**Kick-off: seawater preconcentration system with autosampler**

Marine institutes measure trace metals in seawater at levels where salt blinds the spectrometer and a speck of dust spoils the result. Their chemists now concentrate samples by hand. We will build them a free-standing liquid handling workstation that does it unattended, about 40 a year.

The chemistry is the customers' own: seawater is mixed with buffer and passed over 200 µL of chelating resin, the salt is washed off, and acid releases the metals. They must end up in a volume at least eight times smaller.

- Load: at least 50 open sample tubes, 17 mm across and 110 long, and 100 flat-bottomed vials up to 10 mm across. Liquids and waste room must last for 50 samples.
- Purity: samples stand in filtered air. Neither metal nor rubber may touch sample or eluate.
- Liquid pressure: up to 6 bar. Customers' tubing uses 1/4-28 flat-bottom fittings.
- Whatever carries the sampling probe must take 15 N up or down at the probe.
- Supply: 24 V, 144 W, from 100 to 240 V mains.
- Floor space: 1,050 mm of wall by 550 mm, including wheels at any angle but not the mains cord. Sample deck 750 to 950 mm above the floor. At most 70 kg dry; one person must be able to roll it aside for cleaning.
- Surroundings: salt drips, dilute acid and its vapour.
- Safety: IEC 61010-1, including stability.

The chemist who runs it will also change tubing and columns, so every fitting must come undone by itself.

Aim for 9,000 dollars in parts and labour. We are a small shop that cuts, bends and machines plastics and light metals. There is no money for moulds, and our mill can take a piece at no more than eleven tilted angles.

---

**What fifty open tubes ask of the machine**

A probe must dip into tubes 110 mm tall, visit a rinse well, and later fill vials. Between those moves about 10 mL of seawater has to be pushed through the resin at up to 6 bar. The main loads are that pressure and the 15 N at the probe. The main enemies are salt below the deck and metal dust above it.

**Three tiers, because the wall is short**

The hood with its filter is 916 mm wide. The syringe module beside it adds 317 and makes 1,233, too much for 1,050 mm of wall. So I stack: clear hood, autosampler, and a wheeled cabinet with pumps, valves and bottles. This puts the deck at 860 mm.

The filter could sit on the roof, but the door folds back over the roof and needs that space. It goes on the left side. Its fan blows inward, and most of the air leaves through the 52 mm gap under the door.

**Keeping the drives under the samples**

A gantry reaches every place but hangs rails and bearings over open tubes. A fixed mast with one rigid arm reaches only a circle. I choose a mast that travels 540 mm along a slot in the deck, turns ±170°, and carries a 120 mm arm on a 150 mm lift. The outermost tube row lies 109 mm from the slot's line, within reach. The parked tip is 150 mm above the deck and clears the tubes by about 40.

Below the deck the carriage runs on two 12 mm stainless shafts in dry polymer bushes. A tray and sump in the base plate catch drips. Above it, mast and slider are PET and acetal, and the arm is glass-filled PPS. The lift screw stays inside the mast. One unbroken capillary runs from valve to probe tip.

**Force on each axis**

- Travel: 1.7 kg × 2 m/s² plus 0.2 × 17 N of friction is 7 N. A 0.4 N m stepper on a 20 mm lead gives 126 N before losses; I count on 40 at speed. Each shaft sags about 0.3 mm under its half of the carriage.
- Swing: the same motor through 20:80 teeth gives 1.6 N m before losses. I count on 0.8, and the light arm needs under 0.1. Two 20 × 32 × 7 bearings carry the mast.
- Lift: 0.13 N m on a 12 mm lead gives 68 N before losses. I count on 15 continuous and 35 peak; slider and arm weigh 1.2 N.
- Large syringe: 6 bar on a 20 mm bore is 188 N, and the seal adds about 20. The 2 mm lead screw is rated 230. Plunger and screw stand 43 mm apart, so the ball guide takes 208 N × 0.043 m = 9 N m and bears 18.
- Small syringes: 47 N plus 10 for the seal, against 65.
- Valves: 0.26 N m × 14 × 0.8 = 2.9 N m. I estimate 1.4 greased, but up to 2.8 if the seal runs dry.

**Moving liquid without rubber**

Peristaltic pumps would put rubber in the reagent path and pulse at the column; they only move rinse water. Four syringes do the metering: one of 12 mL for water and three of 3 mL for buffer, eluent and diluent. Barrels, plungers and pistons are turned PTFE. An O-ring inside each piston spreads its skirt against the bore and stays dry.

Four twelve-port rotary valves do the switching. Springs press each PTFE rotor with 630 N on a 488 mm² ring, which is 1.3 MPa against 0.6 in the liquid.

**Twelve nuts that fingers can turn**

Twelve parallel ports on a 15 mm radius stand 7.76 mm apart, and the nuts' heads are 8 mm wide. A larger rotor would cost more torque. Instead the ports lean 14° outward from the same holes, so the heads start 10.4 mm apart. The mill allows eleven tilts, so the twelfth port stands straight. Where nuts face another valve or the shelf, a slotted socket is needed.

**Made without moulds**

At 40 a year the cabinet is PP sheet, laser-cut, hot-bent and welded; its bends are rounded for the formers. Hood panels are laser-cut acrylic, with a line-bent door. Sheet-metal brackets and covers are laser-cut aluminium, folded where needed. Blocks, carriage and syringe plates are milled aluminium, with threads in their edges instead of extra brackets. Racks are milled or tabbed PP.

The cost aim settles the electronics: one five-axis board, used three times, runs eleven motors. Four drivers stay idle, but there is one board to design and stock. Motors, screws, guides, bearings, pumps, filter, fan, bottles and fittings are bought.

**Leads that roll and wind**

The carriage's three leads roll in a trough between the front wall and an aluminium guide, away from the lead screw. The lift motor turns with the mast, so its lead winds loosely beneath it. No wire goes above the deck to the arm. Drain hoses fall to a waste canister, and the power supply hangs outside the cabinet's back, away from the bottles. Two rinse hoses enter the cabinet above it, so a leak there could wet it. A PP roof must cover the supply and its cord entries.

**Building it and getting back in**

The carriage is built first, then set on the base plate with shafts, screw and motor. Pumps and the front and side walls follow, the deck goes down over the mast, and the rear wall closes the body. Slider, cap and arm come next, and the whole is bolted to the cabinet. Valves and syringes are built as two modules that stand on the shelf.

For service the rear wall comes off with four screws. Holes in the cabinet's top let a key reach the screws of deck, travel axis and pumps.

**Check against the brief**

- Tubes and vials: met, 60 and 120.
- Concentration: 10 mL into 1 mL, tenfold by volume; recovery to be tested. One 11.9 mL stroke must clear an estimated 11.6 mL of loop and tubing, a thin margin.
- Liquids for 50 samples: met if rinsing is limited. Each sample makes about 44 mL of waste, 2.2 L in all, so the 5 L canister leaves some 50 mL of rinse apiece.
- No metal or rubber touching sample or eluate: met up to the vial; only surplus sample goes on through the vacuum pump to waste. Air cleanliness: to be tested.
- Salt and acid: to be tested. Trays, drains and coatings keep drips off, but the motors and the valves' thrust bearings are plain steel.
- 6 bar: met by calculation for short times, to be tested for lasting use. The large barrel's thinnest wall sees 0.6 × 10 / 1.75 = 3.4 MPa. PTFE creeps, so barrels and stators need a long pressure test.
- Fittings: met at valves, syringes and columns, where each nut comes out along its own axis. Missed at the rinse tower: its three nuts sit under the deck, inside the body, which must be opened first. The ports must move to the tower's side, above the deck, and their hoses through sealed holes in it.
- 15 N at the probe: met by calculation for short pushes. The arm's 5.94 mm pin sees 15 × 41 / 20.6 = 30 MPa, and the bracket's 5 mm leg up to 15 × 101 / 39.6 = 38 MPa at its screw hole. The nylon screw behind it carries 15 × 103.5 / 10 = 155 N, or 18 MPa. With the arm's weight and some 10 N of friction, as the tilted slider presses on the mast, the lift's drive sees up to 26 N, above its 15 continuous but within its 35 peak.
- Supply: met as a rating, 24 V × 6 A = 144 W. Pumps and fan take 34; the motors' joint draw is to be measured.
- Floor space: met, about 945 × 470 mm with castors at their worst angles, or 545 deep with the gap for the rear legs. As it opens, the door swings out some 200 mm further in front.
- Deck height: met, 860 mm.
- Mass: 55 kg estimated; to be weighed.
- Rolling aside: missed for one person until the valve stack is screwed down and the legs described under stability are fitted. It rolls on four swivel castors, pushed at the cabinet.
- Stability: missed. With the wheels turned inward and the weight centred, 540 N × 143 / 1,327 = 58 N at the top tips it; the standard asks a fifth of its weight, 108 N. On swivel castors that needs more depth than 550 mm. Ballast doesn't help, since the required push grows with the weight. It must stand at a wall, and before we ship it needs an anchor to that wall, undone only to roll it aside. Before that, with the door shut, wheeled legs worked from the front must slide out from under the plinth and bear at least 266 mm (108 × 1,327 / 540) in front of and behind its centre of gravity; the rear ones need a 75 mm gap at the wall (266 + 44 for a wheel − 470 / 2). The model that follows has none of the changes I call for, and all of them hold up its release.
- Rest of IEC 61010-1: missed at the moving parts, which hands can reach; otherwise to be tested. The door has no switch, and only the main switch cuts the drives. A door switch must cut the arm's three drives, and a grille must keep hands out of the gap below, with its airflow tested. The syringes' plungers, which close with up to 340 N at their drive's peak, need a clear guard.
- Cost: not costed. Sheet construction, the shared board and bought drives serve it.

Two more weak spots: the valve stack stands loose on its feet, so it must be steadied when moved, and the valves' torque margin depends on grease. One person can't steady the stack and push the cabinet, so it must be screwed to the shelf.

design.py (build123d, millimetres) builds the pieces and their assembly, and ends with product, the parts list, where each made piece names the folder of its shop programs. Its other words: bodies: what moves as one, the first standing still; joins: how the copies of a body hold; joints: a tree, each at 0 in the pose drawn; after: joints that move first; holds_by: the pair that keeps a setting, or hand, or load; stops: copies that meet at the end of a range; couples: gears, screws, belts and cables; cables: drawn only; order: each copy with the way it comes from, and how far; show: about six seconds of the product at work; yearly: how many are made in a year; spec: the ratings, loads, sizes and flows of such a product; drives: what moves each axis; tools: tool points with their payload; unit: two parts of one bought reducer or screw. Part 1 of 5:

FILE: design.py
"""Seawater preconcentration system: a polar autosampler under a filtered hood, on a cart with syringe pumps and valves."""

from math import acos, asin, cos, degrees, pi, radians, sin, tan

from build123d import *


# ---- Standard sizes
PITCH = {3: 0.5, 4: 0.7, 5: 0.8, 6: 1, 10: 1.5}  # ISO metric coarse
CLEAR = {3: 3.4, 4: 4.5, 5: 5.5, 6: 6.6}  # ISO 273 medium
HEAD = {3: 5.5, 4: 7, 5: 8.5, 6: 10}  # ISO 4762
KEY = {3: 2.5, 4: 3, 5: 4, 6: 5}
SUNK_HEAD = 2.24  # ISO 10642, times the thread
LEAD_IN, RING_PRESS = 0.5, 0.015  # outer rings of bearings sit in N7 seats
NEMA_SIDE, NEMA_HOLES, NEMA_PILOT, NEMA_SHAFT, NEMA_STUB = 42.3, 31, 22, 5, 24  # NEMA 17
PILOT_BORE, ENCODER_D, ENCODER_L = 22.1, 30, 9
PORT_D, PORT_PITCH, PORT_CORE, PORT_THREAD, PORT_DEPTH = 6.35, 25.4 / 28, 5.45, 6, 8  # 1/4-28 UNF flat-bottom port
FITTING_D, FITTING_L, LONG_FITTING_L, PASSAGE_D, SUPPLY_TUBE, SUPPLY_BORE = 8, 12, 22, 1.5, 3.2, 2.4  # supply tubes 1/8 inch; capillaries 1/16 inch, with a 0.8 bore, or 1.0 where a syringe draws through them
FITTING_NECK, VALVE_FITTING_NECK, VALVE_FITTING_L = 2, 8, 17  # from the port's mouth; on the valves the heads stand in front of the stator screws
SOCKET_D, JACK_D, SWITCH_W, SWITCH_H = 12, 8, 19, 12.7  # M12x1 round socket, M8x1 power jack, rocker switch
SENSOR_HOLES, SENSOR_EAR, SENSOR_H = 19, 3, 14
SHEET_T, BRACKET_T, EDGE_BREAK, SHEET_BREAK = 1.5, 2, 0.5, 0.2

# ---- Cart
CASTOR_H, WHEEL_D, CASTOR_TRAIL, CASTOR_X, CASTOR_Y = 72, 60, 22, 350, 165
CASTOR_HEADINGS = (120, 150, 30, 60)
CASTOR_BAR_X, CASTOR_BAR_W, CASTOR_BAR_L, CASTOR_BAR_T, ACCESS_D = 345, 60, 350, 10, 12
PLINTH_W, PLINTH_D, PLINTH_T, PLINTH_R = 756, 356, 19, 22
CASE_W, CASE_D, WALL_T, CASE_R, CABINET_H = 732, 280, 8, 16, 622
OPENING_W, OPENING_H, SILL_H = 486, 488, 44
SHELF_Z, SHELF_T, PLATE_T = 414, 10, 12
TENON_X, TENON_W, TENON_PLAY = (-120, 120), 60, 0.2
SHELF_HOLE = (303, 348, -20, 70)
REAR_WINDOW = (-104, 260, 424, 640)
HOSE_X, HOSE_Z, HOSE_HOLE = 275, 365, 40
INSIDE_W, INSIDE_D = CASE_W - 2 * WALL_T, CASE_D - 2 * WALL_T
WALL_X, WALL_Y = (CASE_W - WALL_T) / 2, (CASE_D - WALL_T) / 2
CABINET_Z = CASTOR_H + PLINTH_T
BASE_Z = CABINET_Z + CABINET_H
CASTORS = [(x, y) for x in (-CASTOR_X, CASTOR_X) for y in (-CASTOR_Y, CASTOR_Y)]
WALL_SCREW_X = (-335, -110, 110, 335)
FRONT_SCREWS = [(x, -WALL_Y) for x in WALL_SCREW_X] + [(-WALL_X, 0), (WALL_X, 0)]
REAR_SCREWS = [(x, WALL_Y) for x in WALL_SCREW_X]
CART_BOLTS, CART_WASHER_T = [(x, y) for x in (-130, 50) for y in (-60, 60)], 1.6

# ---- Autosampler body
BODY_H, BASE_LIP, GROOVE_DEPTH = 123, 2, 3
DECK_W, DECK_D = 770, 300
FLOOR_Z = BASE_Z + PLATE_T
DECK_Z = FLOOR_Z + BODY_H
TOP_Z = DECK_Z + PLATE_T
MAST_X, TRAVEL_LEFT, TRAVEL_RIGHT = 221, -250, 290
SLOT_W, SLOT_LIP, REBATE_W = 24, 4, 36
TRAY_Y, TRAY_DEPTH, TRAY_STEP, SUMP, CHANNEL_W, SUMP_DRAIN, DRAIN_HOSE = 54, 3, (-135, 20), (110, 310, 98, 128), 16, (302, 66), 8
POCKET_W, POCKET_D, POCKET_X, POCKET_Y, POCKET_DEPTH, POCKET_R = 266, 106, 135, 71, 1.5, 3.5
MICRO_W, MICRO_D, MICRO_PITCH, MICRO_Y, MICRO_DEPTH = 154, 66, 186, 82, 3
KEY_CORNER = 8
PILLAR_D, INSERT_L = 10, 7
PILLARS = [(x, s * y) for x, y in ((-347, 122), (0, 126), (347, 122)) for s in (-1, 1)]
REAR_HOLE_X, REAR_HOLE_Z, REAR_HOLE_D = 322, 770, 30
REAR_WALL_SCREWS = [(s * WALL_X, z) for s in (-1, 1) for z in (25, 98)]
PANEL_Y, PANEL_Z, PANEL_W, PANEL_H, PANEL_RIM = 84, 787, 70, 116, 9
PANEL_SCREWS = [(u, v) for u in (-31, 31) for v in (-53, 53)]
PANEL_ROWS, PANEL_COLUMN, PLUG_RISE, PLUG_ARM = (36, 12, -12, -36), 12, 19, 22
FAN_AT, FUSE_AT, JACK_AT, BUS_AT = [(-PANEL_COLUMN, v) for v in PANEL_ROWS]
SWITCH_AT, IO_AT, SPARE_BUS_AT, USB_AT = [(PANEL_COLUMN, v) for v in PANEL_ROWS]
PANEL_SOCKETS = [FAN_AT, BUS_AT, IO_AT, SPARE_BUS_AT]

# ---- Travel axis
SHAFT_D, SHAFT_Y, SHAFT_Z, BUSH_D, BUSH_L = 12, 38, 788, 14, 20
CARRIAGE_LEFT, CARRIAGE_RIGHT, CARRIAGE_Y, CARRIAGE_T = -90, 30, 50, 24
LUG_LEFT, LUG_RIGHT, LUG_FRONT, LUG_REAR, LUG_UNDERCUT = -2, 24, -96, 66, 12
BLOCK_T, BLOCK_Y, BLOCK_TOP, BLOCK_EAR, BUMPER_T = 12, 52, 800, 816, 3
BLOCK_FEET, SCREW_BLOCK_W, SMALL_FEET = 34, 32, 10
TRAVEL_Y, TRAVEL_D, TRAVEL_LEAD, TRAVEL_NUT_D, TRAVEL_NUT_HOLES = -80, 10, 20, 15, 21
TRAVEL_BEARING = (6, 19, 6, 10.2, 15.6)  # 626: bore, outside, width, inner ring, bore of outer ring
JOURNAL_L, JOURNAL_SPACER, STUB_D, STUB_L, TRAVEL_SHAFT_L = 13.5, 3, 4, 8.5, 18
COUPLING_D, COUPLING_L, COUPLING_HUB, MOTOR_PLATE_X, MOTOR_PLATE_T, MOTOR_PLATE_W, LONG_MOTOR = 20, 25, 8.5, -306, 8, 48, 40
THRUST_SCREWS, TAIL_BUSH_D, TAIL_PLAY = [(-11, -11), (11, 11)], 8, 2
CARRIAGE_Z, CARRIAGE_TOP = SHAFT_Z - CARRIAGE_T / 2, SHAFT_Z + CARRIAGE_T / 2
LEFT_BLOCK_X = TRAVEL_LEFT + CARRIAGE_LEFT - BUMPER_T - BLOCK_T / 2
RIGHT_BLOCK_X = TRAVEL_RIGHT + CARRIAGE_RIGHT + BUMPER_T + BLOCK_T / 2
THRUST_BLOCK_X = TRAVEL_LEFT + LUG_LEFT - 5 - BLOCK_T / 2
THREAD_X = THRUST_BLOCK_X + BLOCK_T / 2
THREAD_L = RIGHT_BLOCK_X - BLOCK_T / 2 - TAIL_PLAY - THREAD_X
BRACKET_SCREWS, ANCHOR_SCREWS = [(4, 58), (16, 58)], [(4, -60), (18, -60)]
FLAG_Z, LOOP_Y, LOOP_FLOOR_Y, LOOP_CLAMP_AT, LOOP_CLAMP_H = CARRIAGE_TOP + BRACKET_T / 2, -111, -113, (15, -102), 7
CABLE_GUIDE, CABLE_GUIDE_H, CABLE_GUIDE_R, CABLE_GUIDE_SCREWS = (25, 337, -131, LOOP_Y + 7), 74, 10, [(x, -125) for x in (60, 300)]
CABLE_GUIDE_Z, RECESS_R, RECESS_PLAY = FLOOR_Z - TRAY_DEPTH, 3.5, 0.3

# ---- Swing axis
HUB_BEARING = (20, 32, 7, 23.8, 28.2)  # 6804
SPACER_L, RETAINER_D, RETAINER_R, FLANGE_D, FLANGE_T, FLANGE_Z = 8, 50, 21, 54, 6, 764
HUB_SHOULDER, HUB_BORE, STOP_R, STOP_PIN_D, HUB_PIN_D, PIN_SEAT, SWING_RANGE = 23.5, 7.5, 30.5, 4, 3.5, 8, 170
BELT_PITCH, HUB_TEETH, MOTOR_TEETH, BELT_W, BELT_T, BELT_Z, BELT_CENTRES = 2, 80, 20, 6, 0.8, 805.5, 63  # GT2
BELT_TAKE_UP, GUARD_T, GUARD_H, GUARD_SCREWS = 2, 5, 30, [(-BELT_CENTRES, s * 27) for s in (-1, 1)]
MOTOR_FLOOR, SHORT_MOTOR, MIDDLE_MOTOR = 4, 25, 34
MAST_Z, SPIGOT_L, RIM_D, RIM_T, COLLAR_D, MAST_SCREW_Z, SWING_SENSOR_Y = 820, 26, 70, 2, 30, 837, 43
RIM_Z = MAST_Z + 2
LOWER_BEARING_Z = CARRIAGE_TOP - 2 * HUB_BEARING[2] - SPACER_L

# ---- Mast, slider, arm and probe
MAST_D, MAST_BORE, MAST_TOP, CAP_D, CAP_L, CAP_SOCKET = 22, 15, 1178, 26, 22, 12
CAP_SCREW_Z = MAST_TOP - CAP_L + CAP_SOCKET / 2
SLIDER_D, SLIDER_L, SLIDER_Z, SLIDE_PLAY, LIFT = 38, 72, 1083, 0.1, 150
LIFT_D, LIFT_LEAD, LIFT_NUT_D, LIFT_NUT_L, LIFT_NUT_Z, LIFT_NUT_FLAT = 6, 12, 14.4, 24, 1106, 6.5
KEY_W, KEY_T, KEY_L, KEY_SCREWS, KEY_SEAT, KEY_PLAY = 5, 6, 22, (-6, 6), 15.5, 0.06
KEY_FLOOR = LIFT_NUT_FLAT + KEY_T
ARM_Z, ARM_D, ARM_BOSS, ARM_SPIGOT, ARM_PIN, ARM_PIN_L, REACH = 1145, 8, 11, 8, 6, 12, 120
ARM_FLAT, COLLAR_SPIGOT, GLUE_GAP = ARM_SPIGOT / 2 - 1, 6, 0.06
BRACKET_SEAT, BRACKET_NOSE, BRACKET_W, BRACKET_LEG, CLAMP_X, LOWER_KNOB_Z, BRACKET_TAIL = 16.5, 29, 14, 5, 23, 1127, 10
HOLDER_X, HOLDER_W, HOLDER_H, PROBE_COLLAR_D, PROBE_COLLAR_L = 79, 10, 30, 10, 14
HOLDER_R, HOLDER_EDGE, GUSSET_T = 5, 3, 5
PROBE_D, CAPILLARY_D, PROBE_TIP_Z, SHEATH_Z, SHEATH_L = 3, 1.6, 1011, 1026, 160
JACKET_T, SHEATH_WALL = 0.25, 0.4
SHEATH_D = PROBE_D - 2 * JACKET_T
HOLDER_TOP = ARM_Z - HOLDER_W / 2 + HOLDER_H
PROBE_X = MAST_X + REACH

# ---- Pumps
PUMP_FRAME, MOUNT_H, PUMP_FRAME_H = (75, 295, 52, 102), 10, 47
PUMP_MOUNTS = [(85, 62), (85, 88), (231, 62), (285, 88)]
RINSE_PUMP_X, RINSE_PUMP_Z, RINSE_PUMP_HOLES = (196, 258), 761, 48
VACUUM_PUMP_AT, VACUUM_PUMP_HOLES = (134, 74), 68
PUMP_FRAME_Z = FLOOR_Z + MOUNT_H

# ---- Deck furniture
TOWER_X, TOWER_D, TOWER_H, MOAT_DEPTH = 334, 58, 138, 15
WELL_D, WELL_DEPTH, WELLS, DRAIN_AT = 10, 115, [(-7, 0), (7, 0)], (0, 17)
TOWER_SCREWS = [(-15, -15), (17, 14)]
RACK_W, RACK_D, RACK_H, RACK_TOP, RACK_LEG, RACK_EDGE, RACK_PITCH, RACK_PLACES = 265, 105, 18, 6, 8, 4, (20, 19), (12, 5)
RACK_MARGIN, TAG_AT, TAG_SLOT = 13, (126, -29), (22, 5)
VIAL_DEPTH, RACK_CORE_L = 15, 236
VIAL_HOLE, TIER_W, TIER_D, TIER_T, TIER_HOLE, TIER_LEVELS = 11, 246, 99, 3, 17.4, (0, 37, 68)
FLOOR_TONGUE = 48
POST_W, POST_H, POST_X, POST_Y, TAB_W, TAB_PLAY = 18, 71, (-98, -59, 59, 98), (-37, 37), 6, 0.15
VESSEL_BLOCK_AT, VESSEL_BLOCK, VESSEL_D, VESSEL_DEPTH, VESSEL_ROWS = (-322, 0), (106, 248, 45), 48, 25, 52
OUTER_Y, INNER_PITCH, VESSEL_PEGS = 66, 62, [(20, -100), (-10, 90)]
VESSEL_PLACES = [(-VESSEL_ROWS / 2, s * OUTER_Y) for s in (-1, 1)] + [(VESSEL_ROWS / 2, (k - 1.5) * INNER_PITCH) for k in range(4)]  # the arm reaches the outer row only beside the mast's line
RACK_Z = TOP_Z - POCKET_DEPTH

# ---- Hood
HOOD_H, SIDE_T, ROOF_T, BEVEL, DOOR_GAP, DOOR_R, ROOF_SEAM = 451, 8, 6, 59.5, 52, 15, 1
DOOR_SETBACK = 1.5  # each end runs clear of the sides' outer faces and of the filter's flange
SIDE_X, BACK_Y, ROOF_Z = (DECK_W - SIDE_T) / 2, (DECK_D - SIDE_T) / 2, TOP_Z + HOOD_H
SIDE_FEET, BACK_SCREW_H = (-110, 0, 110), (40, 167, 404)
ROOF_SCREWS = [(s * SIDE_X, y) for s in (-1, 1) for y in (45, 115)] + [(-153, BACK_Y), (153, BACK_Y)]
HINGE_X, HINGE_L, HINGE_LEAF, HINGE_T, HINGE_HOLES = (-340, -170, 0, 170, 340), 45, 23, 5, 14
HINGE_Z = ROOF_Z + ROOF_T + HINGE_T
TUBE_PORT_Z, TUBE_PORT_D = 1190, 10
FILTER_Z, FILTER_WINDOW, FILTER_BOLTS = 1148, (236, 204), (136, 95)
HOUSING_W, HOUSING_H, HOUSING_L, HOUSING_FLANGE, CASSETTE_L, CASSETTE_SCREWS = 252, 256, 146, 19, 70, 80
CASSETTE_PLAY, CASSETTE_LEAD_IN, CASSETTE_SLEEVE_D, CASSETTE_SLEEVE_L, FLANGE_CORNER = 1, 2, 6, 3, 17
CASSETTE_W, CASSETTE_H = HOUSING_W - 2 * SHEET_T - CASSETTE_PLAY, HOUSING_H - 2 * SHEET_T - CASSETTE_PLAY
FAN_SIDE, FAN_L, FAN_FLANGE, FAN_HOLES, FAN_LEAD_Z = 120, 38, 4, 105, 55
FILTER_X, HOUSING_SCREWS = -DECK_W / 2 - HOUSING_L, [(u * FILTER_BOLTS[0], v * FILTER_BOLTS[1]) for u in (-1, 1) for v in (-1, 1)]

# ---- Syringe module
FOOT_H, FOOT_STEM, FACE_T = 3, 4, 6
MODULE_LEFT, MODULE_RIGHT, MODULE_FRONT, MODULE_REAR, FACE_Y = -58, 259, -32, 128, 6
MODULE_Z, MODULE_BASE_T, MODULE_FLOOR, MODULE_TOP, MODULE_LID_T = SHELF_Z + FOOT_H, 24, 421, 544, 8
SYRINGE_X, SYRINGE_Y, STROKE, SCALLOP_R = [36 + 63 * k for k in range(4)], -8, 38, 30
LARGE = dict(bore=20, neck=23.5, collar=26, rod=17, width=42, screws=[(u, v) for u in (-16, 16) for v in (-10, 10)], nose=18)
SMALL = dict(bore=10, neck=17, collar=20, rod=9, width=38, screws=[(-12.5, 0), (12.5, 0)], nose=14)
SYRINGES = (LARGE, SMALL, SMALL, SMALL)
CLAMP_Z, CLAMP_H, CLAMP_R, CLAMP_EDGE, CLAMP_SEAT, BARREL_Z, BARREL_L, PISTON_Z = 511, 42, 10, 4, 10.5, 486, 57, 494
NECK_PLAY, COLLAR_PLAY = 0.4, 0.1
CROWN_T, SKIRT_T, BAND_W, BAND_PRESS, PISTON_PLAY, ROLL_W = 2, 0.6, 1, 0.08, 0.2, 0.8
LAND_L, GLAND_W, GLAND_DEPTH, GLAND_CORD, HEAD_PLAY, NECK_L, NECK_RELIEF = 1, 2.6, 1.6, 2, 0.06, 2.5, 0.1
LIP_FLARE, LIP_ANGLE, LIP_BLEND = 0.6, 18, 1  # the O-ring's lead-in, ISO 3601-2
HEAD_L = 2 * LAND_L + GLAND_W
BAND_DEPTH = CROWN_T + HEAD_L / 2
DRIVE_Z, DRIVE_H, DRIVE_W, TONGUE_W, TONGUE_T, UPRIGHT_T = 436, 11, 24, 10, 8, 7.5
FEED_Y, FEED_D, FEED_LEAD, FEED_NUT_D, FEED_NUT_L, FEED_NUT_HOLES = 35, 8, 2, 11, 15, 17
HOME_AT, HOME_FLAG_Z, FLAG_SEAT, LEAD_HOLE = (18, 45), 440, 5, 10
RAIL_W, RAIL_H, RAIL_L, RAIL_PITCH, GUIDE_W, GUIDE_H, GUIDE_L, GUIDE_HOLES = 9, 6.5, 95, 20, 20, 10, 39.9, (15, 16)  # MGN9H
RAIL_Y, RAIL_Z, GUIDE_Z, RAIL_PLATE_T, RAIL_SEAT = 77, 430, 462, 6, 3
RAIL_HOLES = [RAIL_L / 2 + k * RAIL_PITCH for k in range(-2, 3)]
RAIL_SCREWS = RAIL_HOLES[:1] + RAIL_HOLES[3:]  # those that the block leaves open at home
GUIDE_SCREWS = [(u * GUIDE_HOLES[0] / 2, v * GUIDE_HOLES[1] / 2) for u in (-1, 1) for v in (-1, 1)]
UPRIGHT_Y = RAIL_Y - GUIDE_H - UPRIGHT_T
FEED_BEARING = (5, 16, 5, 8.5, 12.9)  # 625
BAR_LEFT, BAR_RIGHT, BAR_T, BRIDGE_Z = 11, 250, 8, 486
BAR_SCREWS = [(a + b) / 2 for a, b in zip(SYRINGE_X, SYRINGE_X[1:])]
LID_SCREWS, COVER_SCREWS, MODULE_VALVE = (-45, 68, 194), (462, 524), (-22, 501)
MODULE_FEET = [(x, y) for x in (0, 196) for y in (-25, 115)]
MODULE_SOCKETS, MODULE_BOARD = [(238, 465), (238, 495)], (135, 492.5)
MODULE_RIM, FACE_REAR = MODULE_Z + MODULE_BASE_T, FACE_Y + FACE_T

# ---- Valves
VALVE_D, VALVE_L, STATOR_L, VALVE_BORE, VALVE_FLOOR, VALVE_SCREW_R, PORT_R, PORTS, FIRST_PORT = 52, 25, 15.5, 35, 2, 22.5, 15, 12, 45
PORT_LEAN = 14  # outward, from the circle of the rotor's grooves
PORT_L, SPOT_FACE_D, RING_SCALLOP_D = 12, 7, 7.2  # a port's length from the sealing face to its spot face; the room for the nut's shank in stator and ring
INDEX_ANGLE, INDEX_W, INDEX_DEPTH, INDEX_Z = 120, 2, 1, 8
GEARBOX_D, GEARBOX_L, GEARBOX_HOLES, OUTPUT_D, OUTPUT_L, OUTPUT_KEY = 38, 28, 31, 8, 20, 3
THRUST_D, THRUST_T, SPRING_L, DRIVER_D, DRIVER_T, PAD_T, ROTOR_D, ROTOR_T = 28, 4, 5.2, 14, 8.8, 1, 34.6, 4
ROTOR_PINS, PIN_D, PIN_DEPTH, GROOVE_W, GROOVE_H, RELIEF_D = [(10, 0), (-6, 8)], 2, 3, 1.5, 0.8, 24
SEAL_Z, SEAL_W, SEAL_SEAT, GUTTER_D, GUTTER_L, WEEP_Y, WEEP_Z = 18.2, 2, 1.2, 37, 3.5, -18, 22.5
WEEP_DROPS, WEEP_HOLE = [(-174, 8), (18, FACE_Y - WEEP_Z)], 16  # where the valves' drain tubes pass the shelf
VALVE_STOP_D, VALVE_STOP_L, VALVE_STOP_THREAD, VALVE_STOP_Z = 4, 10, 4.8, 14.2  # ISO 2342
FLOAT_BACK, FLOAT_FORWARD, STOP_SLOT_REACH = 0.5, 1, 9
STATOR_BOSS, STATOR_RING_T, SLEEVE_D, SLEEVE_BORE = 39.2, 4, 4, 3.2
VALVE_TURN, SLEEVE_L = 360 / PORTS, VALVE_L + STATOR_L - STATOR_RING_T
STACK_X, STACK_Y, STACK_Z = -217, -30, (552, 499, 446)
STACK_LEFT, STACK_RIGHT, STACK_REAR, STACK_H, STACK_PLATE_T = -300, -184, 95, 162, 6
STACK_SCREWS, STACK_COVER_SCREWS, STACK_SOCKET, STACK_BOARD_Y = (-42, 42), (24, 138), (72, 490), 36
STACK_FLOOR, STACK_MIDDLE, STACK_W = MODULE_Z + STACK_PLATE_T, (STACK_LEFT + STACK_RIGHT) / 2, STACK_RIGHT - STACK_LEFT
STACK_FEET = [(u, v) for u in (-50, 50) for v in (10, 115)]
PORT_COLOURS = (  # ports 0 to 11 of the sample, column, outlet and reagent valves; a black one is a plug, a wide one takes a supply tube
    "White, Green, Wide white, Black, Blue, Blue, Blue, Black, Black, Black, Black, White",
    "Green, White, White, Red, Red, Red, Black, Black, Black, Black, Green, Green",
    "Red, White, White, White, Green, Green, White, Wide white, Black, Yellow, Yellow, Red",
    "Wide red, Wide yellow, Yellow, Green, Green, Green, Blue, Blue, Blue, White, White, Red",
)

# ---- Wet parts on the shelf and the floor
COLUMN_D, COLUMN_L = 12, 41
BED_D, BED_L, FRIT_D, FRIT_RING_D, FRIT_T = 3.5, 21, 3.2, 5.4, 2
COLUMNS = [(-141, -58, 70), (228, -72, 170)]  # x, y and heading
LOOP_AT, TEE_AT, SPARE_CAP_AT = (-104, -80), (245, -105), (150, -82)
SUPPLY_AT, SUPPLY, SUPPLY_EAR, SUPPLY_SCREWS = (-200, 250), (170, 70, 40), 2, [(u, v) for u in (-60, 60) for v in (-42, 42)]
GRIP_X, GRIP_OFFSET, GRIP_H, CORD_H = -305, 9, 20, 15
BOTTLES, BOTTLE_D, BOTTLE_H = [(-124, 14), (10, 6), (139, -40)], 122, 232
CANISTERS, CANISTER, CANISTER_NECK, DRAIN_PORT, MAINS_PLUG_L = [(-268, 5), (280, 5)], (140, 190, 225), 45, (15, -6), 40

# ---- Motion board
BOARD_W, BOARD_D, BOARD_T, BOARD_R, BOARD_AT, BOARD_SPACER, STANDOFF_L, PLUG_H = 150, 90, 1.6, 3, (-222, 83), 6, 8, 6
BOARD_HOLES = [(x, y) for x in (-70, 70) for y in (-40, 40)]
MOTOR_SOCKETS = [(-50 + 25.5 * k, -38) for k in range(5)]
HOME_SOCKETS = [(-54 + 13 * k, 39) for k in range(4)]
LOAD_SOCKETS = [(14 + 13 * k, 39) for k in range(4)]
POWER_SOCKET, BUS_SOCKETS, SERIAL_SOCKET, IO_SOCKET = (-67, -24), [(-68, -7), (-68, 8)], (-68, 26), (-57, 22)
SHIELD_W, SHIELD_Y, SHIELD_REAR, SHIELD_H, SHIELD_SLOPE, SHIELD_SCREWS = 166, 35, 70, 43.5, 8, [(BOARD_AT[0] + x, 27) for x in (-60, 60)]

UP, DOWN, LEFT, RIGHT, FRONT, BACK = (0, 0, 1), (0, 0, -1), (-1, 0, 0), (1, 0, 0), (0, -1, 0), (0, 1, 0)
STANDS, HANGS = (Align.CENTER, Align.CENTER, Align.MIN), (Align.CENTER, Align.CENTER, Align.MAX)
CUT, ORIGIN = Mode.SUBTRACT, [(0, 0)]


# ---- Sketches and features that many pieces share
def facing(point, way, across=None):
    """A place whose z axis points that way."""
    return Location(Plane(point, x_dir=across or (BACK if abs(way[0]) == 1 else RIGHT), z_dir=way))


def level(points, z):
    return [(x, y, z) for x, y in points]


def upright(points, y):
    return [(x, y, z) for x, z in points]


def around(radius, count, first=0, x=0, y=0):
    return [(x + radius * cos(radians(first + 360 * k / count)), y + radius * sin(radians(first + 360 * k / count))) for k in range(count)]


def square(side, x=0, y=0):
    return [(x + u * side / 2, y + v * side / 2) for u in (-1, 1) for v in (-1, 1)]


def pair(apart, x=0, y=0):
    return [(x - apart / 2, y), (x + apart / 2, y)]


def outline(*corners, on=Plane.XY):
    """A closed sketch through corners (u, v) or (u, v, radius)."""
    with BuildSketch(on) as sketch:
        Polygon(*[c[:2] for c in corners], align=None)
        for corner in corners:
            if len(corner) == 3 and corner[2]:
                fillet(sketch.vertices().sort_by_distance((*corner[:2], 0))[0], corner[2])
    return sketch.sketch


def panel(u0, u1, v0, v1, radius=0, far_radius=None, on=Plane.XY):
    """A rectangle with one corner radius at v0, and the same or another at v1."""
    far = radius if far_radius is None else far_radius
    return outline((u0, v0, radius), (u1, v0, radius), (u1, v1, far), (u0, v1, far), on=on)


def profile(*corners):
    """Half the section of a turned piece, as (radius, z)."""
    return outline(*corners, on=Plane.XZ)


def block(x0, x1, y0, y1, z0, z1, mode=Mode.ADD):
    with Locations(((x0 + x1) / 2, (y0 + y1) / 2, z0)):
        Box(x1 - x0, y1 - y0, z1 - z0, align=STANDS, mode=mode)


def boss(points, way, d, height):
    with Locations(*[facing(p, way) for p in points]):
        Cylinder(d / 2, height, align=STANDS)


def holes(points, way, d, depth):
    """Holes in a face that looks that way."""
    with Locations(*[facing(p, way) for p in points]):
        Cylinder(d / 2, depth, align=HANGS, mode=CUT)


def countersinks(points, way, d, mouth):
    with Locations(*[facing(p, way) for p in points]):
        Cone(d / 2, mouth / 2, (mouth - d) / 2, align=HANGS, mode=CUT)


def seats(points, way, d, depth):
    """Bores that fit, with a lead-in."""
    holes(points, way, d, depth)
    countersinks(points, way, d, d + 2 * LEAD_IN)


def tapped(points, way, size, depth):
    """Blind threads, with their core drilled two pitches deeper."""
    holes(points, way, size, depth)
    holes(points, way, size - PITCH[size], depth + 2 * PITCH[size])


def sunk(points, way, size, depth):
    holes(points, way, CLEAR[size], depth)
    countersinks(points, way, CLEAR[size], SUNK_HEAD * size)


def ports(points, way, depth):
    """1/4-28 UNF flat-bottom ports, with a passage to that depth."""
    holes(points, way, PORT_D, PORT_THREAD)
    holes(points, way, PORT_CORE, PORT_DEPTH)
    holes(points, way, PASSAGE_D, depth)


def break_cut_edges(part, welded=lambda edge: False):
    """On both faces of a sheet, as the brush leaves them; round holes and the edges of welded seams stay square."""
    meeting = {}
    for face in part.faces():
        for edge in face.edges().filter_by(lambda e: not e.is_closed and not welded(e) and abs(e.length - SHEET_T) > 0.01):
            meeting.setdefault(edge, []).append(face.normal_at(edge @ 0.5))
    chamfer([edge for edge, normals in meeting.items() if normals[0].get_angle(normals[-1]) > 45], SHEET_BREAK)


def valve_seats(points, y):
    """The pilot bore and screw holes of a valve in a face plate whose front lies at y."""
    seats(upright(points, y), FRONT, PILOT_BORE, FACE_T)
    sunk([(x + u, y, z + v) for x, z in points for u, v in around(GEARBOX_HOLES / 2, 4, 45)], FRONT, 3, FACE_T)
    holes([(x + u, y, z + v) for x, z in points for u, v in around(VALVE_SCREW_R, 3, 90)], FRONT, 3, FACE_T)


# ---- Cart
def make_plinth():
    with BuildPart() as part:
        extrude(panel(-PLINTH_W / 2, PLINTH_W / 2, -PLINTH_D / 2, PLINTH_D / 2, PLINTH_R), PLINTH_T)
        sunk(level(FRONT_SCREWS + REAR_SCREWS, 0), DOWN, 4, PLINTH_T)
        with BuildSketch():
            with Locations(*pair(2 * CASTOR_BAR_X)):
                SlotOverall(CASTOR_BAR_L + 1, CASTOR_BAR_W + 1, rotation=90)
        extrude(amount=CASTOR_BAR_T, mode=CUT)
        holes(level(CASTORS, CASTOR_BAR_T), DOWN, 12, 2)
    return part.part


def make_castor_bar():
    """The right one; it gives two castors their threads and is screwed through the plinth into the cabinet's walls."""
    with BuildPart() as part:
        with BuildSketch():
            with Locations((CASTOR_BAR_X, 0)):
                SlotOverall(CASTOR_BAR_L, CASTOR_BAR_W, rotation=90)
        extrude(amount=CASTOR_BAR_T)
        holes(level(CASTORS[2:], 0), DOWN, 10, CASTOR_BAR_T)
        sunk([(x, y, 0) for x, y in FRONT_SCREWS + REAR_SCREWS if x > CASTOR_BAR_X - CASTOR_BAR_W / 2], DOWN, 4, CASTOR_BAR_T)
    return part.part


def make_cabinet_shell():
    with BuildPart() as part:
        extrude(panel(-CASE_W / 2, CASE_W / 2, -CASE_D / 2, CASE_D / 2, CASE_R, 0), CABINET_H)
        extrude(panel(-INSIDE_W / 2, INSIDE_W / 2, -INSIDE_D / 2, CASE_D / 2, CASE_R - WALL_T, 0), CABINET_H, mode=CUT)
        block(-OPENING_W / 2, OPENING_W / 2, -CASE_D / 2, 0, SILL_H, SILL_H + OPENING_H, CUT)
        tapped(level(FRONT_SCREWS, 0), DOWN, 4, 13)
    return part.part


def make_cabinet_back():
    left, right, low, high = REAR_WINDOW
    with BuildPart() as part:
        block(-INSIDE_W / 2, INSIDE_W / 2, INSIDE_D / 2, CASE_D / 2, 0, CABINET_H)
        extrude(panel(left, right, low - CABINET_Z, high - CABINET_Z, 10, on=Plane.XZ), -CASE_D, mode=CUT)
        holes(upright(pair(2 * HOSE_X, 0, HOSE_Z - CABINET_Z), CASE_D / 2), BACK, HOSE_HOLE, WALL_T)
        with Locations([(x, WALL_Y, z - SHELF_T / 2 - CABINET_Z) for x in TENON_X for z in (SHELF_Z, BASE_Z)]):
            Box(TENON_W + TENON_PLAY, WALL_T, SHELF_T + TENON_PLAY, mode=CUT)
        tapped(level(REAR_SCREWS, 0), DOWN, 4, 13)
        holes([(SUPPLY_AT[0] + u, CASE_D / 2, SUPPLY_AT[1] + v - CABINET_Z) for u, v in SUPPLY_SCREWS + [(GRIP_X - SUPPLY_AT[0], GRIP_OFFSET)]], BACK, 4, WALL_T)
    return part.part


def cabinet_board():
    """Fills the cabinet's section; two tenons carry its rear edge in the back."""
    extrude(panel(-INSIDE_W / 2, INSIDE_W / 2, -INSIDE_D / 2, INSIDE_D / 2, CASE_R - WALL_T, 0), SHELF_T)
    for x in TENON_X:
        block(x - TENON_W / 2, x + TENON_W / 2, 0, CASE_D / 2, 0, SHELF_T)


def make_shelf():
    with BuildPart() as part:
        cabinet_board()
        extrude(panel(*SHELF_HOLE, 15), SHELF_T, mode=CUT)
        holes(level(WEEP_DROPS, 0), DOWN, WEEP_HOLE, SHELF_T)
    return part.part


def make_cabinet_top():
    """Its holes let a key reach the screws of deck, travel axis and pumps while the autosampler stays on the cart."""
    with BuildPart() as part:
        cabinet_board()
        for x, y in (p for p in PILLARS if abs(p[1]) + ACCESS_D / 2 >= INSIDE_D / 2):
            block(x - ACCESS_D / 2, x + ACCESS_D / 2, min(y, 2 * y), max(y, 2 * y), 0, SHELF_T, CUT)
        holes(level(PILLARS + BLOCK_SCREWS + SCREW_BLOCK_SCREWS + MOTOR_PLATE_SCREWS + PUMP_MOUNTS, 0), DOWN, ACCESS_D, SHELF_T)
        holes(level(CART_BOLTS, 0), DOWN, CLEAR[6], SHELF_T)
        holes(level([SUMP_DRAIN], 0), DOWN, 20, SHELF_T)
    return part.part


# ---- Autosampler body
BLOCK_SCREWS = [(x, s * BLOCK_FEET) for x in (LEFT_BLOCK_X, RIGHT_BLOCK_X) for s in (-1, 1)]
SCREW_BLOCK_SCREWS = [(x, TRAVEL_Y + s * SMALL_FEET) for x in (THRUST_BLOCK_X, RIGHT_BLOCK_X) for s in (-1, 1)]
MOTOR_PLATE_SCREWS = [(MOTOR_PLATE_X + MOTOR_PLATE_T / 2, TRAVEL_Y + s * SMALL_FEET) for s in (-1, 1)]
BOARD_FEET = [(BOARD_AT[0] + x, BOARD_AT[1] + y) for x, y in BOARD_HOLES]


def make_base_plate():
    """A tray under the deck's slot and the carriage, and a sump under the pump heads, drain to the waste canister."""
    x, y = CASE_W / 2 + BASE_LIP, CASE_D / 2 + BASE_LIP
    (left, right, front, rear), (step_x, step_y), end = SUMP, TRAY_STEP, TRAVEL_LEFT - 20
    with BuildPart() as part:
        extrude(panel(-x, x, -y, y, CASE_R + BASE_LIP, BASE_LIP), PLATE_T)
        chamfer(part.edges().filter_by(Plane.XY), EDGE_BREAK)
        extrude(outline((end, -TRAY_Y, 10), (right, -TRAY_Y, 10), (right, rear, 10), (left, rear, 10), (left, front, 10), (right - CHANNEL_W, front, 2), (right - CHANNEL_W, TRAY_Y, 2),
                        (step_x, TRAY_Y, 10), (step_x, step_y, 2), (end, step_y, 10), on=Plane.XY.offset(PLATE_T)), -TRAY_DEPTH, mode=CUT)
        left, right, front, rear = CABLE_GUIDE
        extrude(panel(left - RECESS_R, right + RECESS_R, front - RECESS_PLAY, rear + RECESS_PLAY, RECESS_R, on=Plane.XY.offset(PLATE_T)), -TRAY_DEPTH, mode=CUT)  # the cable guide's foot lies sunk, its edges clear of the leads
        holes(level([SUMP_DRAIN], 0), DOWN, 10, PLATE_T)
        sunk(level(FRONT_SCREWS + PILLARS + BLOCK_SCREWS + SCREW_BLOCK_SCREWS + MOTOR_PLATE_SCREWS + PUMP_MOUNTS, 0), DOWN, 4, PLATE_T)
        holes(level(CART_BOLTS, 0), DOWN, 6, PLATE_T)
        holes(level(BOARD_FEET + SHIELD_SCREWS + CABLE_GUIDE_SCREWS + [LOOP_CLAMP_AT], 0), DOWN, 3, PLATE_T)
    return part.part


def make_drip_shield():
    """Stands between the deck's slot and the board; its roof leads what drips off the carriage forward into the tray."""
    t, y, rear, foot, slope = SHEET_T, SHIELD_Y, SHIELD_REAR, TRAY_STEP[1] + 1, radians(SHIELD_SLOPE)
    eave = SHIELD_H + (rear - y - t) * tan(slope)
    with BuildPart() as part:
        extrude(outline((foot, 0), (y + t, 0, 2 * t), (y + t, SHIELD_H, t), (rear, eave), (rear - t * sin(slope), eave + t * cos(slope)), (y, SHIELD_H + t / cos(slope) - t * tan(slope), 2 * t),
                        (y, t, t), (foot, t), on=Plane.YZ.offset(BOARD_AT[0])), SHIELD_W / 2, both=True)
        holes(level(SHIELD_SCREWS, 0), DOWN, CLEAR[3], t)
    return part.part


def make_cable_guide(brushed=True):
    """With the front wall it forms the trough in which the carriage's leads roll, and keeps them upright and off the lead screw."""
    (left, right, front, rear), t = CABLE_GUIDE, SHEET_T
    with BuildPart() as part:
        extrude(outline((front, 0), (rear, 0, 2 * t), (rear, CABLE_GUIDE_H), (rear - t, CABLE_GUIDE_H), (rear - t, t, t), (front, t), on=Plane.YZ.offset(left)), right - left)
        fillet(part.edges().filter_by(Axis.Y).group_by(Axis.Z)[-1], CABLE_GUIDE_R)
        holes(level(CABLE_GUIDE_SCREWS, 0), DOWN, CLEAR[3], t)
        if brushed:
            break_cut_edges(part)
    return part.part


def make_body_wall():
    height, y, z = BODY_H + GROOVE_DEPTH, PANEL_W / 2 - PANEL_RIM, PANEL_H / 2 - PANEL_RIM
    with BuildPart() as part:
        extrude(panel(-CASE_W / 2, CASE_W / 2, -CASE_D / 2, INSIDE_D / 2, CASE_R, 0), height)
        extrude(panel(-INSIDE_W / 2, INSIDE_W / 2, -INSIDE_D / 2, CASE_D / 2, CASE_R - WALL_T, 0), height, mode=CUT)
        extrude(panel(PANEL_Y - y, PANEL_Y + y, PANEL_Z - FLOOR_Z - z, PANEL_Z - FLOOR_Z + z, 4, on=Plane.YZ), -CASE_W, mode=CUT)
        holes([(-CASE_W / 2, PANEL_Y + u, PANEL_Z - FLOOR_Z + v) for u, v in PANEL_SCREWS], LEFT, 3, WALL_T)
        tapped(level(FRONT_SCREWS, 0), DOWN, 4, 10)
        tapped(upright(REAR_WALL_SCREWS, INSIDE_D / 2), BACK, 4, 10)
    return part.part


def make_rear_wall():
    """The service panel for board and pumps; its notch lets the hoses stay connected."""
    with BuildPart() as part:
        block(-CASE_W / 2, CASE_W / 2, INSIDE_D / 2, CASE_D / 2, 0, BODY_H - 1)
        block(REAR_HOLE_X - REAR_HOLE_D / 2, REAR_HOLE_X + REAR_HOLE_D / 2, INSIDE_D / 2, CASE_D / 2, 0, REAR_HOLE_Z - FLOOR_Z, CUT)
        holes([(REAR_HOLE_X, CASE_D / 2, REAR_HOLE_Z - FLOOR_Z)], BACK, REAR_HOLE_D, WALL_T)
        for x in (-1, 1):
            with Locations(facing((x * 200, WALL_Y, 85), FRONT)), GridLocations(14, 0, 10, 1):
                Box(6, 40, WALL_T, mode=CUT)  # vents
        holes(upright(REAR_WALL_SCREWS, CASE_D / 2), BACK, CLEAR[4], WALL_T)
    return part.part


def keyed(width, depth, radius, x=0, y=0):
    """The outline of a low rack or its pocket; the cut corner lets the rack in one way round only."""
    left, right, front, rear = x - width / 2, x + width / 2, y - depth / 2, y + depth / 2
    return [(left, front, radius), (right, front, radius), (right, rear - KEY_CORNER, radius), (right - KEY_CORNER, rear, radius), (left, rear, radius)]


def make_deck():
    """Four pockets take the large racks, and six deeper ones in them take micro racks."""
    x, y, play, top = CASE_W / 2, CASE_D / 2, 0.3, Plane.XY.offset(PLATE_T)
    with BuildPart() as part:
        block(-DECK_W / 2, DECK_W / 2, -DECK_D / 2, DECK_D / 2, 0, PLATE_T)
        half = [(x + play, -y - play, CASE_R), (x + play, y - 3, 3.2), (x - WALL_T - play, y - 3, 3.2), (x - WALL_T - play, WALL_T + play - y, CASE_R - WALL_T)]
        extrude(outline(*half, *[(-u, *rest) for u, *rest in reversed(half)]), GROOVE_DEPTH, mode=CUT)  # groove for the wall
        for width, depth in ((REBATE_W, PLATE_T - SLOT_LIP), (SLOT_W, PLATE_T)):
            with BuildSketch():
                with Locations(((TRAVEL_LEFT + TRAVEL_RIGHT) / 2, 0)):
                    SlotCenterToCenter(TRAVEL_RIGHT - TRAVEL_LEFT, width)
            extrude(amount=depth, mode=CUT)
        for u, v in pair(2 * POCKET_X, 0, -POCKET_Y) + pair(2 * POCKET_X, 0, POCKET_Y):
            extrude(outline(*keyed(POCKET_W, POCKET_D, POCKET_R, u, v), on=top), -POCKET_DEPTH, mode=CUT)
        with BuildSketch(top):
            with GridLocations(MICRO_PITCH, 2 * MICRO_Y, 3, 2):
                RectangleRounded(MICRO_W, MICRO_D, POCKET_R)
        extrude(amount=-MICRO_DEPTH, mode=CUT)
        holes([(VESSEL_BLOCK_AT[0] + u, VESSEL_BLOCK_AT[1] + v, PLATE_T) for u, v in VESSEL_PEGS], UP, HEAD[4] + 0.5, 5)
        holes(level(PILLARS, 0), DOWN, 6, INSERT_L + 1)
        holes([(TOWER_X + u, v, 0) for u, v in WELLS + [DRAIN_AT]], DOWN, 11, PLATE_T)
        holes([(TOWER_X + u, v, 0) for u, v in TOWER_SCREWS] + [(s * SIDE_X, v, 0) for s in (-1, 1) for v in SIDE_FEET], DOWN, CLEAR[4], PLATE_T)
    return part.part


def make_deck_pillar():
    r, c = PILLAR_D / 2, LEAD_IN
    with BuildPart() as part:
        revolve(profile((0, 0), (r - c, 0), (r, c), (r, BODY_H), (1.9, BODY_H), (1.9, BODY_H + 1.5), (2.5, BODY_H + 1.5), (2.5, BODY_H + 6), (2, BODY_H + 6.5), (0, BODY_H + 6.5)), Axis.Z)
        tapped(level(ORIGIN, 0), DOWN, 4, 10)
    return part.part


def make_connector_plate():
    with BuildPart() as part:
        extrude(panel(-PANEL_W / 2, PANEL_W / 2, -PANEL_H / 2, PANEL_H / 2, 3), BRACKET_T)
        holes(level(PANEL_SCREWS, 0), DOWN, CLEAR[3], BRACKET_T)
        holes(level(PANEL_SOCKETS + [FUSE_AT, USB_AT], 0), DOWN, SOCKET_D + 0.2, BRACKET_T)
        holes(level([JACK_AT], 0), DOWN, JACK_D + 0.2, BRACKET_T)
        with Locations(SWITCH_AT):
            Box(SWITCH_W + 0.2, SWITCH_H + 0.2, BRACKET_T, align=STANDS, mode=CUT)
    return part.part

def make_pump_frame():
    left, right, front, rear = PUMP_FRAME
    t, z = BRACKET_T, RINSE_PUMP_Z - PUMP_FRAME_Z
    with BuildPart() as part:
        extrude(outline((front, 0), (rear, 0, 2 * t), (rear, PUMP_FRAME_H), (rear - t, PUMP_FRAME_H), (rear - t, t, t), (front, t), on=Plane.YZ.offset(left)), right - left)
        holes(level(PUMP_MOUNTS, 0), DOWN, CLEAR[4], t)
        holes(level(pair(VACUUM_PUMP_HOLES, *VACUUM_PUMP_AT), 0), DOWN, CLEAR[3], t)
        holes([(x, rear, z) for x in RINSE_PUMP_X], BACK, 29, t)
        holes([(u, rear, z) for x in RINSE_PUMP_X for u, _ in pair(RINSE_PUMP_HOLES, x)], BACK, CLEAR[3], t)
    return part.part


# ---- Travel axis
def make_shaft_block():
    top, ear, z, t = BLOCK_TOP - FLOOR_Z, BLOCK_EAR - FLOOR_Z, SHAFT_Z - FLOOR_Z, BLOCK_T / 2
    with BuildPart() as part:
        extrude(outline((-BLOCK_Y, 0), (BLOCK_Y, 0), (BLOCK_Y, ear), (BLOCK_Y - 9, ear), (BLOCK_Y - 9, top, 3.5), (-BLOCK_Y, top, 3), on=Plane.YZ), t, both=True)
        extrude(panel(-26, 26, 10, z - 14, 6, on=Plane.YZ), t, both=True, mode=CUT)
        for way in (LEFT, RIGHT):
            seats([(way[0] * t, s * SHAFT_Y, z) for s in (-1, 1)], way, SHAFT_D, BLOCK_T)
        holes([(0, s * (SHAFT_Y - 1), top) for s in (-1, 1)], UP, 4, top - z)
        tapped([(0, s * BLOCK_FEET, 0) for s in (-1, 1)], DOWN, 4, 10)
        tapped([(0, BLOCK_Y, FLAG_Z - FLOOR_Z + s * SENSOR_HOLES / 2) for s in (-1, 1)], BACK, 3, 4.5)
    return part.part


def screw_block():
    w = SCREW_BLOCK_W / 2
    extrude(panel(-w, w, 0, SHAFT_Z - FLOOR_Z + w, 0, 8, on=Plane.YZ), BLOCK_T / 2, both=True)
    tapped([(0, s * SMALL_FEET, 0) for s in (-1, 1)], DOWN, 4, 10)


def make_thrust_block():
    """With its cover it holds the lead screw's bearing both ways."""
    _, outside, width, _, _ = TRAVEL_BEARING
    z, t = SHAFT_Z - FLOOR_Z, BLOCK_T / 2
    with BuildPart() as part:
        screw_block()
        holes([(t, 0, z)], RIGHT, 16, BLOCK_T)
        seats([(t, 0, z)], RIGHT, outside - RING_PRESS, width)
        tapped([(t, u, z + v) for u, v in THRUST_SCREWS], RIGHT, 3, 6)
    return part.part


def make_thrust_cover():
    w = SCREW_BLOCK_W / 2
    with BuildPart() as part:
        extrude(panel(-w, w, -w, w, 8), SHEET_T)
        holes(level(ORIGIN, 0), DOWN, 16, SHEET_T)
        holes(level(THRUST_SCREWS, 0), DOWN, CLEAR[3], SHEET_T)
    return part.part


def make_tail_block():
    """The lead screw's far end is free to slide in its bush."""
    with BuildPart() as part:
        screw_block()
        seats([(BLOCK_T / 2, 0, SHAFT_Z - FLOOR_Z)], RIGHT, TAIL_BUSH_D, BLOCK_T)
    return part.part


def make_motor_plate():
    z, w = SHAFT_Z - FLOOR_Z, MOTOR_PLATE_W / 2
    with BuildPart() as part:
        extrude(panel(-w, w, 0, z + w, 0, 5, on=Plane.YZ), MOTOR_PLATE_T)
        seats([(0, 0, z)], LEFT, PILOT_BORE, MOTOR_PLATE_T)
        holes([(0, u, v) for u, v in square(NEMA_HOLES, 0, z)], LEFT, CLEAR[3], MOTOR_PLATE_T)
        tapped([(MOTOR_PLATE_T / 2, s * SMALL_FEET, 0) for s in (-1, 1)], DOWN, 4, 10)
    return part.part


def make_carriage():
    t, y, pocket = CARRIAGE_T, CARRIAGE_Y, NEMA_SIDE / 2 + 2
    with BuildPart() as part:
        extrude(outline((CARRIAGE_LEFT, -y, 2), (LUG_LEFT, -y, 6), (LUG_LEFT, LUG_FRONT, 2), (LUG_RIGHT, LUG_FRONT, 2), (LUG_RIGHT, -y, 5.5), (CARRIAGE_RIGHT, -y),
                        (CARRIAGE_RIGHT, y), (LUG_RIGHT, y, 5.5), (LUG_RIGHT, LUG_REAR, 2), (LUG_LEFT, LUG_REAR, 2), (LUG_LEFT, y, 6), (CARRIAGE_LEFT, y, 2)), t)
        extrude(panel(-BELT_CENTRES - pocket, pocket - BELT_CENTRES, -pocket, pocket, 6), t - MOTOR_FLOOR, mode=CUT)
        block(CARRIAGE_LEFT, CARRIAGE_RIGHT, y, LUG_REAR, 0, LUG_UNDERCUT, CUT)  # passes 13 above the pumps
        with BuildSketch(Plane.XY.offset(t)):  # the motor slides to tension the belt
            with Locations((-BELT_CENTRES, 0)):
                SlotCenterToCenter(BELT_TAKE_UP, PILOT_BORE)
            with Locations(*square(NEMA_HOLES, -BELT_CENTRES)):
                SlotCenterToCenter(BELT_TAKE_UP, CLEAR[3])
        extrude(amount=-MOTOR_FLOOR, mode=CUT)
        tapped(level(GUARD_SCREWS, t), UP, 3, 8.5)
        holes(level(ORIGIN, t), UP, 29, t)
        seats(level(ORIGIN, t), UP, HUB_BEARING[1], CARRIAGE_TOP - LOWER_BEARING_Z)
        tapped(level(around(RETAINER_R, 3) + BRACKET_SCREWS + ANCHOR_SCREWS, t), UP, 3, 6)
        holes([(-STOP_R, 0, 0)], DOWN, STOP_PIN_D, PIN_SEAT + 1)
        for x, way in ((CARRIAGE_LEFT, LEFT), (CARRIAGE_RIGHT, RIGHT)):
            seats([(x, s * SHAFT_Y, t / 2) for s in (-1, 1)], way, BUSH_D, CARRIAGE_RIGHT - CARRIAGE_LEFT)
        seats([(LUG_RIGHT, TRAVEL_Y, t / 2)], RIGHT, TRAVEL_NUT_D + 0.1, LUG_RIGHT - LUG_LEFT)
        tapped([(LUG_RIGHT, TRAVEL_Y + s * TRAVEL_NUT_HOLES / 2, t / 2) for s in (-1, 1)], RIGHT, 3, 8)
    return part.part


def make_sensor_bracket():
    """Holds the swing's home sensor; its finger is the travel's home flag, at the left end, where the arm can swing to its own home."""
    t, y, z, tip = BRACKET_T, SWING_SENSOR_Y, RIM_Z - CARRIAGE_TOP, LEFT_BLOCK_X - TRAVEL_LEFT - 3
    with BuildPart() as part:
        extrude(outline((y, 0, 2 * t), (LUG_REAR, 0), (LUG_REAR, t), (y + t, t, t), (y + t, z + 14), (y, z + 14), on=Plane.YZ), 9, both=True)
        block(CARRIAGE_LEFT + 10, LUG_RIGHT, BLOCK_Y + 1, LUG_REAR, 0, t)
        block(tip, 0, BLOCK_Y + 6.5, LUG_REAR - 1.5, 0, t)
        holes(level(BRACKET_SCREWS, 0), DOWN, CLEAR[3], t)
        holes([(0, y, z + s * SENSOR_HOLES / 2) for s in (-1, 1)], FRONT, CLEAR[3], t)
    return part.part


def make_cable_anchor():
    with BuildPart() as part:
        extrude(panel(LUG_LEFT, LUG_RIGHT, LOOP_Y - 7, -CARRIAGE_Y - 4, 3), BRACKET_T)
        holes(level(ANCHOR_SCREWS, 0), DOWN, CLEAR[3], BRACKET_T)
        holes([(x, LOOP_Y + y, 0) for x, _ in ANCHOR_SCREWS for y in (-3, 9)], DOWN, 4, BRACKET_T)  # for cable ties
    return part.part


# ---- Swing axis
def make_hub():
    seat, shoulder, mast, c = HUB_BEARING[0] / 2, LOWER_BEARING_Z - FLANGE_Z, MAST_Z - FLANGE_Z, LEAD_IN
    spigot, top, r = MAST_BORE / 2 - 0.03, MAST_Z + SPIGOT_L - FLANGE_Z, FLANGE_D / 2
    with BuildPart() as part:
        revolve(profile((PILOT_BORE / 2 + c, 0), (r - c, 0), (r, c), (r, FLANGE_T), (HUB_SHOULDER / 2, FLANGE_T), (HUB_SHOULDER / 2, shoulder), (seat, shoulder), (seat, mast - c), (seat - c, mast),
                        (spigot, mast), (spigot, top - c), (spigot - c, top), (HUB_BORE / 2, top), (HUB_BORE / 2, 2.5), (PILOT_BORE / 2, 2.5), (PILOT_BORE / 2, c)), Axis.Z)
        holes(level(square(NEMA_HOLES), 0), DOWN, CLEAR[3], FLANGE_T)
        holes([(spigot, 0, MAST_SCREW_Z - FLANGE_Z)], RIGHT, 3, MAST_BORE)
        holes([(r, 0, FLANGE_T / 2)], RIGHT, HUB_PIN_D, PIN_SEAT)
    return part.part


def make_ring(bore, outside, length):
    with BuildPart() as part:
        boss(level(ORIGIN, 0), UP, outside, length)
        holes(level(ORIGIN, 0), DOWN, bore, length)
    return part.part


def make_inner_spacer():
    return make_ring(HUB_BEARING[0] + 0.1, HUB_SHOULDER, SPACER_L)


def make_outer_spacer():
    return make_ring(29, HUB_BEARING[1] - 0.1, SPACER_L)


def make_bearing_retainer():
    with BuildPart() as part:
        boss(level(ORIGIN, 0), UP, RETAINER_D, SHEET_T)
        holes(level(ORIGIN, 0), DOWN, 29, SHEET_T)
        holes(level(around(RETAINER_R, 3), 0), DOWN, CLEAR[3], SHEET_T)
    return part.part


def make_belt_guard():
    """A hood that reaches over the collar's rim and keeps fingers and drips from the deck's slot off belt and motor."""
    left, right, y, room = CARRIAGE_LEFT + 2, 5 - RIM_D / 2, 33, GUARD_H - GUARD_T
    with BuildPart() as part:
        extrude(panel(left, right, -y, y, 4), GUARD_H)
        extrude(panel(left + 4, 0, 10 - y, y - 10, 5.5), room, mode=CUT)
        block(right - 12, 0, -y, y, 0, room, CUT)  # way for the sensor's lead
        holes(level(GUARD_SCREWS, 0), DOWN, CLEAR[3], GUARD_H)
    return part.part


def make_mast_collar():
    """A skirt that sheds drips; the notch in its rim is the swing's home flag."""
    bore, r, rim, z, top = MAST_D / 2 + 0.05, COLLAR_D / 2, RIM_D / 2, RIM_Z - MAST_Z - RIM_T / 2, SPIGOT_L
    with BuildPart() as part:
        revolve(profile((bore + LEAD_IN, z), (rim, z), (rim, z + RIM_T), (rim - 8, z + RIM_T), (r, z + 8), (r, top - 1), (r - 1, top), (bore, top), (bore, z + LEAD_IN)), Axis.Z)
        extrude(panel(-2.5, 2.5, rim - 6, rim + 3, 2), top, mode=CUT)
        for way in (LEFT, RIGHT):
            holes([(way[0] * r, 0, MAST_SCREW_Z - MAST_Z)], way, CLEAR[3], r)
            holes([(way[0] * r, 0, MAST_SCREW_Z - MAST_Z)], way, 6.5, 1)
    return part.part


# ---- Mast, slider, arm and probe
MAST_L = MAST_TOP - CAP_L + CAP_SOCKET - MAST_Z
KEYWAY_Z, KEYWAY_L = LIFT_NUT_Z - MAST_Z - LIFT / 2, LIFT + KEY_L + 0.2  # its ends stop the lift


def make_mast():
    with BuildPart() as part:
        boss(level(ORIGIN, 0), UP, MAST_D, MAST_L)
        holes(level(ORIGIN, 0), DOWN, MAST_BORE, MAST_L)
        with BuildSketch(Plane.YZ):
            with Locations((0, KEYWAY_Z)):
                SlotOverall(KEYWAY_L, KEY_W, rotation=90)
        extrude(amount=-MAST_D, mode=CUT)
        holes([(MAST_D / 2, 0, MAST_SCREW_Z - MAST_Z)], RIGHT, CLEAR[3], MAST_D)
        holes([(0, MAST_D / 2, CAP_SCREW_Z - MAST_Z)], BACK, 3, MAST_D / 2)
    return part.part


def make_mast_cap():
    r, socket = CAP_D / 2, MAST_D / 2 + 0.03
    with BuildPart() as part:
        revolve(profile((socket + LEAD_IN, 0), (r, 0), (r, CAP_L - 1), (r - 1, CAP_L), (0, CAP_L), (0, CAP_SOCKET), (socket, CAP_SOCKET), (socket, LEAD_IN)), Axis.Z)
        holes(level(ORIGIN, CAP_SOCKET), DOWN, LIFT_D + 0.1, 6)  # bearing of the lift screw
        holes([(0, r, CAP_SOCKET / 2)], BACK, 3.1, r)  # for the set screw that pins it
    return part.part


def make_slider():
    """The floor of its keyway seats the drive key, so the screws clamp slider, key and nut to one block that stays clear of the mast."""
    r, bore, c, w = SLIDER_D / 2, (MAST_D + SLIDE_PLAY) / 2, LEAD_IN, BRACKET_W / 2 + 0.05
    screws = [(-r, 0, LIFT_NUT_Z - SLIDER_Z + v) for v in KEY_SCREWS]
    with BuildPart() as part:
        revolve(profile((bore + c, 0), (r - c, 0), (r, c), (r, SLIDER_L - c), (r - c, SLIDER_L), (bore + c, SLIDER_L), (bore, SLIDER_L - c), (bore, c)), Axis.Z)
        extrude(panel(-w, w, LOWER_KNOB_Z - SLIDER_Z - BRACKET_TAIL - 3, SLIDER_L, 2.5, 0, on=Plane.YZ.offset(BRACKET_SEAT)), r, mode=CUT)
        block(-KEY_FLOOR, 0, -KEY_W / 2, KEY_W / 2, 0, SLIDER_L, CUT)
        holes([(r, 0, LOWER_KNOB_Z - SLIDER_Z)], RIGHT, 4, r)
        holes(screws, LEFT, CLEAR[3], r)
        holes(screws, LEFT, 6.5, r - KEY_SEAT)
    return part.part


def make_drive_key():
    with BuildPart() as part:
        with BuildSketch():
            SlotOverall(KEY_L, KEY_W - KEY_PLAY)
        extrude(amount=KEY_T)
        holes([(v, 0, 0) for v in KEY_SCREWS], DOWN, 3.1, KEY_T)
    return part.part


def make_arm_bracket():
    leg, top, foot = BRACKET_SEAT + BRACKET_LEG, SLIDER_Z + SLIDER_L - ARM_Z, LOWER_KNOB_Z - ARM_Z
    with BuildPart() as part:
        extrude(outline((BRACKET_SEAT, foot - BRACKET_TAIL), (leg, foot - BRACKET_TAIL, 2), (leg, -9, 2.5), (BRACKET_NOSE, -9, 2), (BRACKET_NOSE, top, 1), (BRACKET_SEAT, top), on=Plane.XZ), BRACKET_W / 2, both=True)
        seats([(BRACKET_NOSE, 0, 0)], RIGHT, ARM_SPIGOT, BRACKET_NOSE)
        holes([(leg, 0, foot)], RIGHT, CLEAR[4], BRACKET_LEG)
        holes([(CLAMP_X, 0, top)], UP, 4, top)
    return part.part


def make_arm():
    """Along z, from the mast's axis."""
    spigot, pin, root, c = ARM_SPIGOT / 2 - 0.03, (ARM_PIN - GLUE_GAP) / 2, BRACKET_SEAT + 0.5, LEAD_IN
    with BuildPart() as part:
        revolve(profile((0, root), (spigot - c, root), (spigot, root + c), (spigot, BRACKET_NOSE), (ARM_BOSS / 2, BRACKET_NOSE), (ARM_BOSS / 2, BRACKET_NOSE + 11), (ARM_D / 2, BRACKET_NOSE + 13),
                        (ARM_D / 2, HOLDER_X), (pin, HOLDER_X), (pin, HOLDER_X + ARM_PIN_L - c), (pin - c, HOLDER_X + ARM_PIN_L), (0, HOLDER_X + ARM_PIN_L)), Axis.Z)
        block(-ARM_D, ARM_D, ARM_FLAT, ARM_D, root, CLAMP_X + 4, CUT)  # flat for the thumbscrew
    return part.part
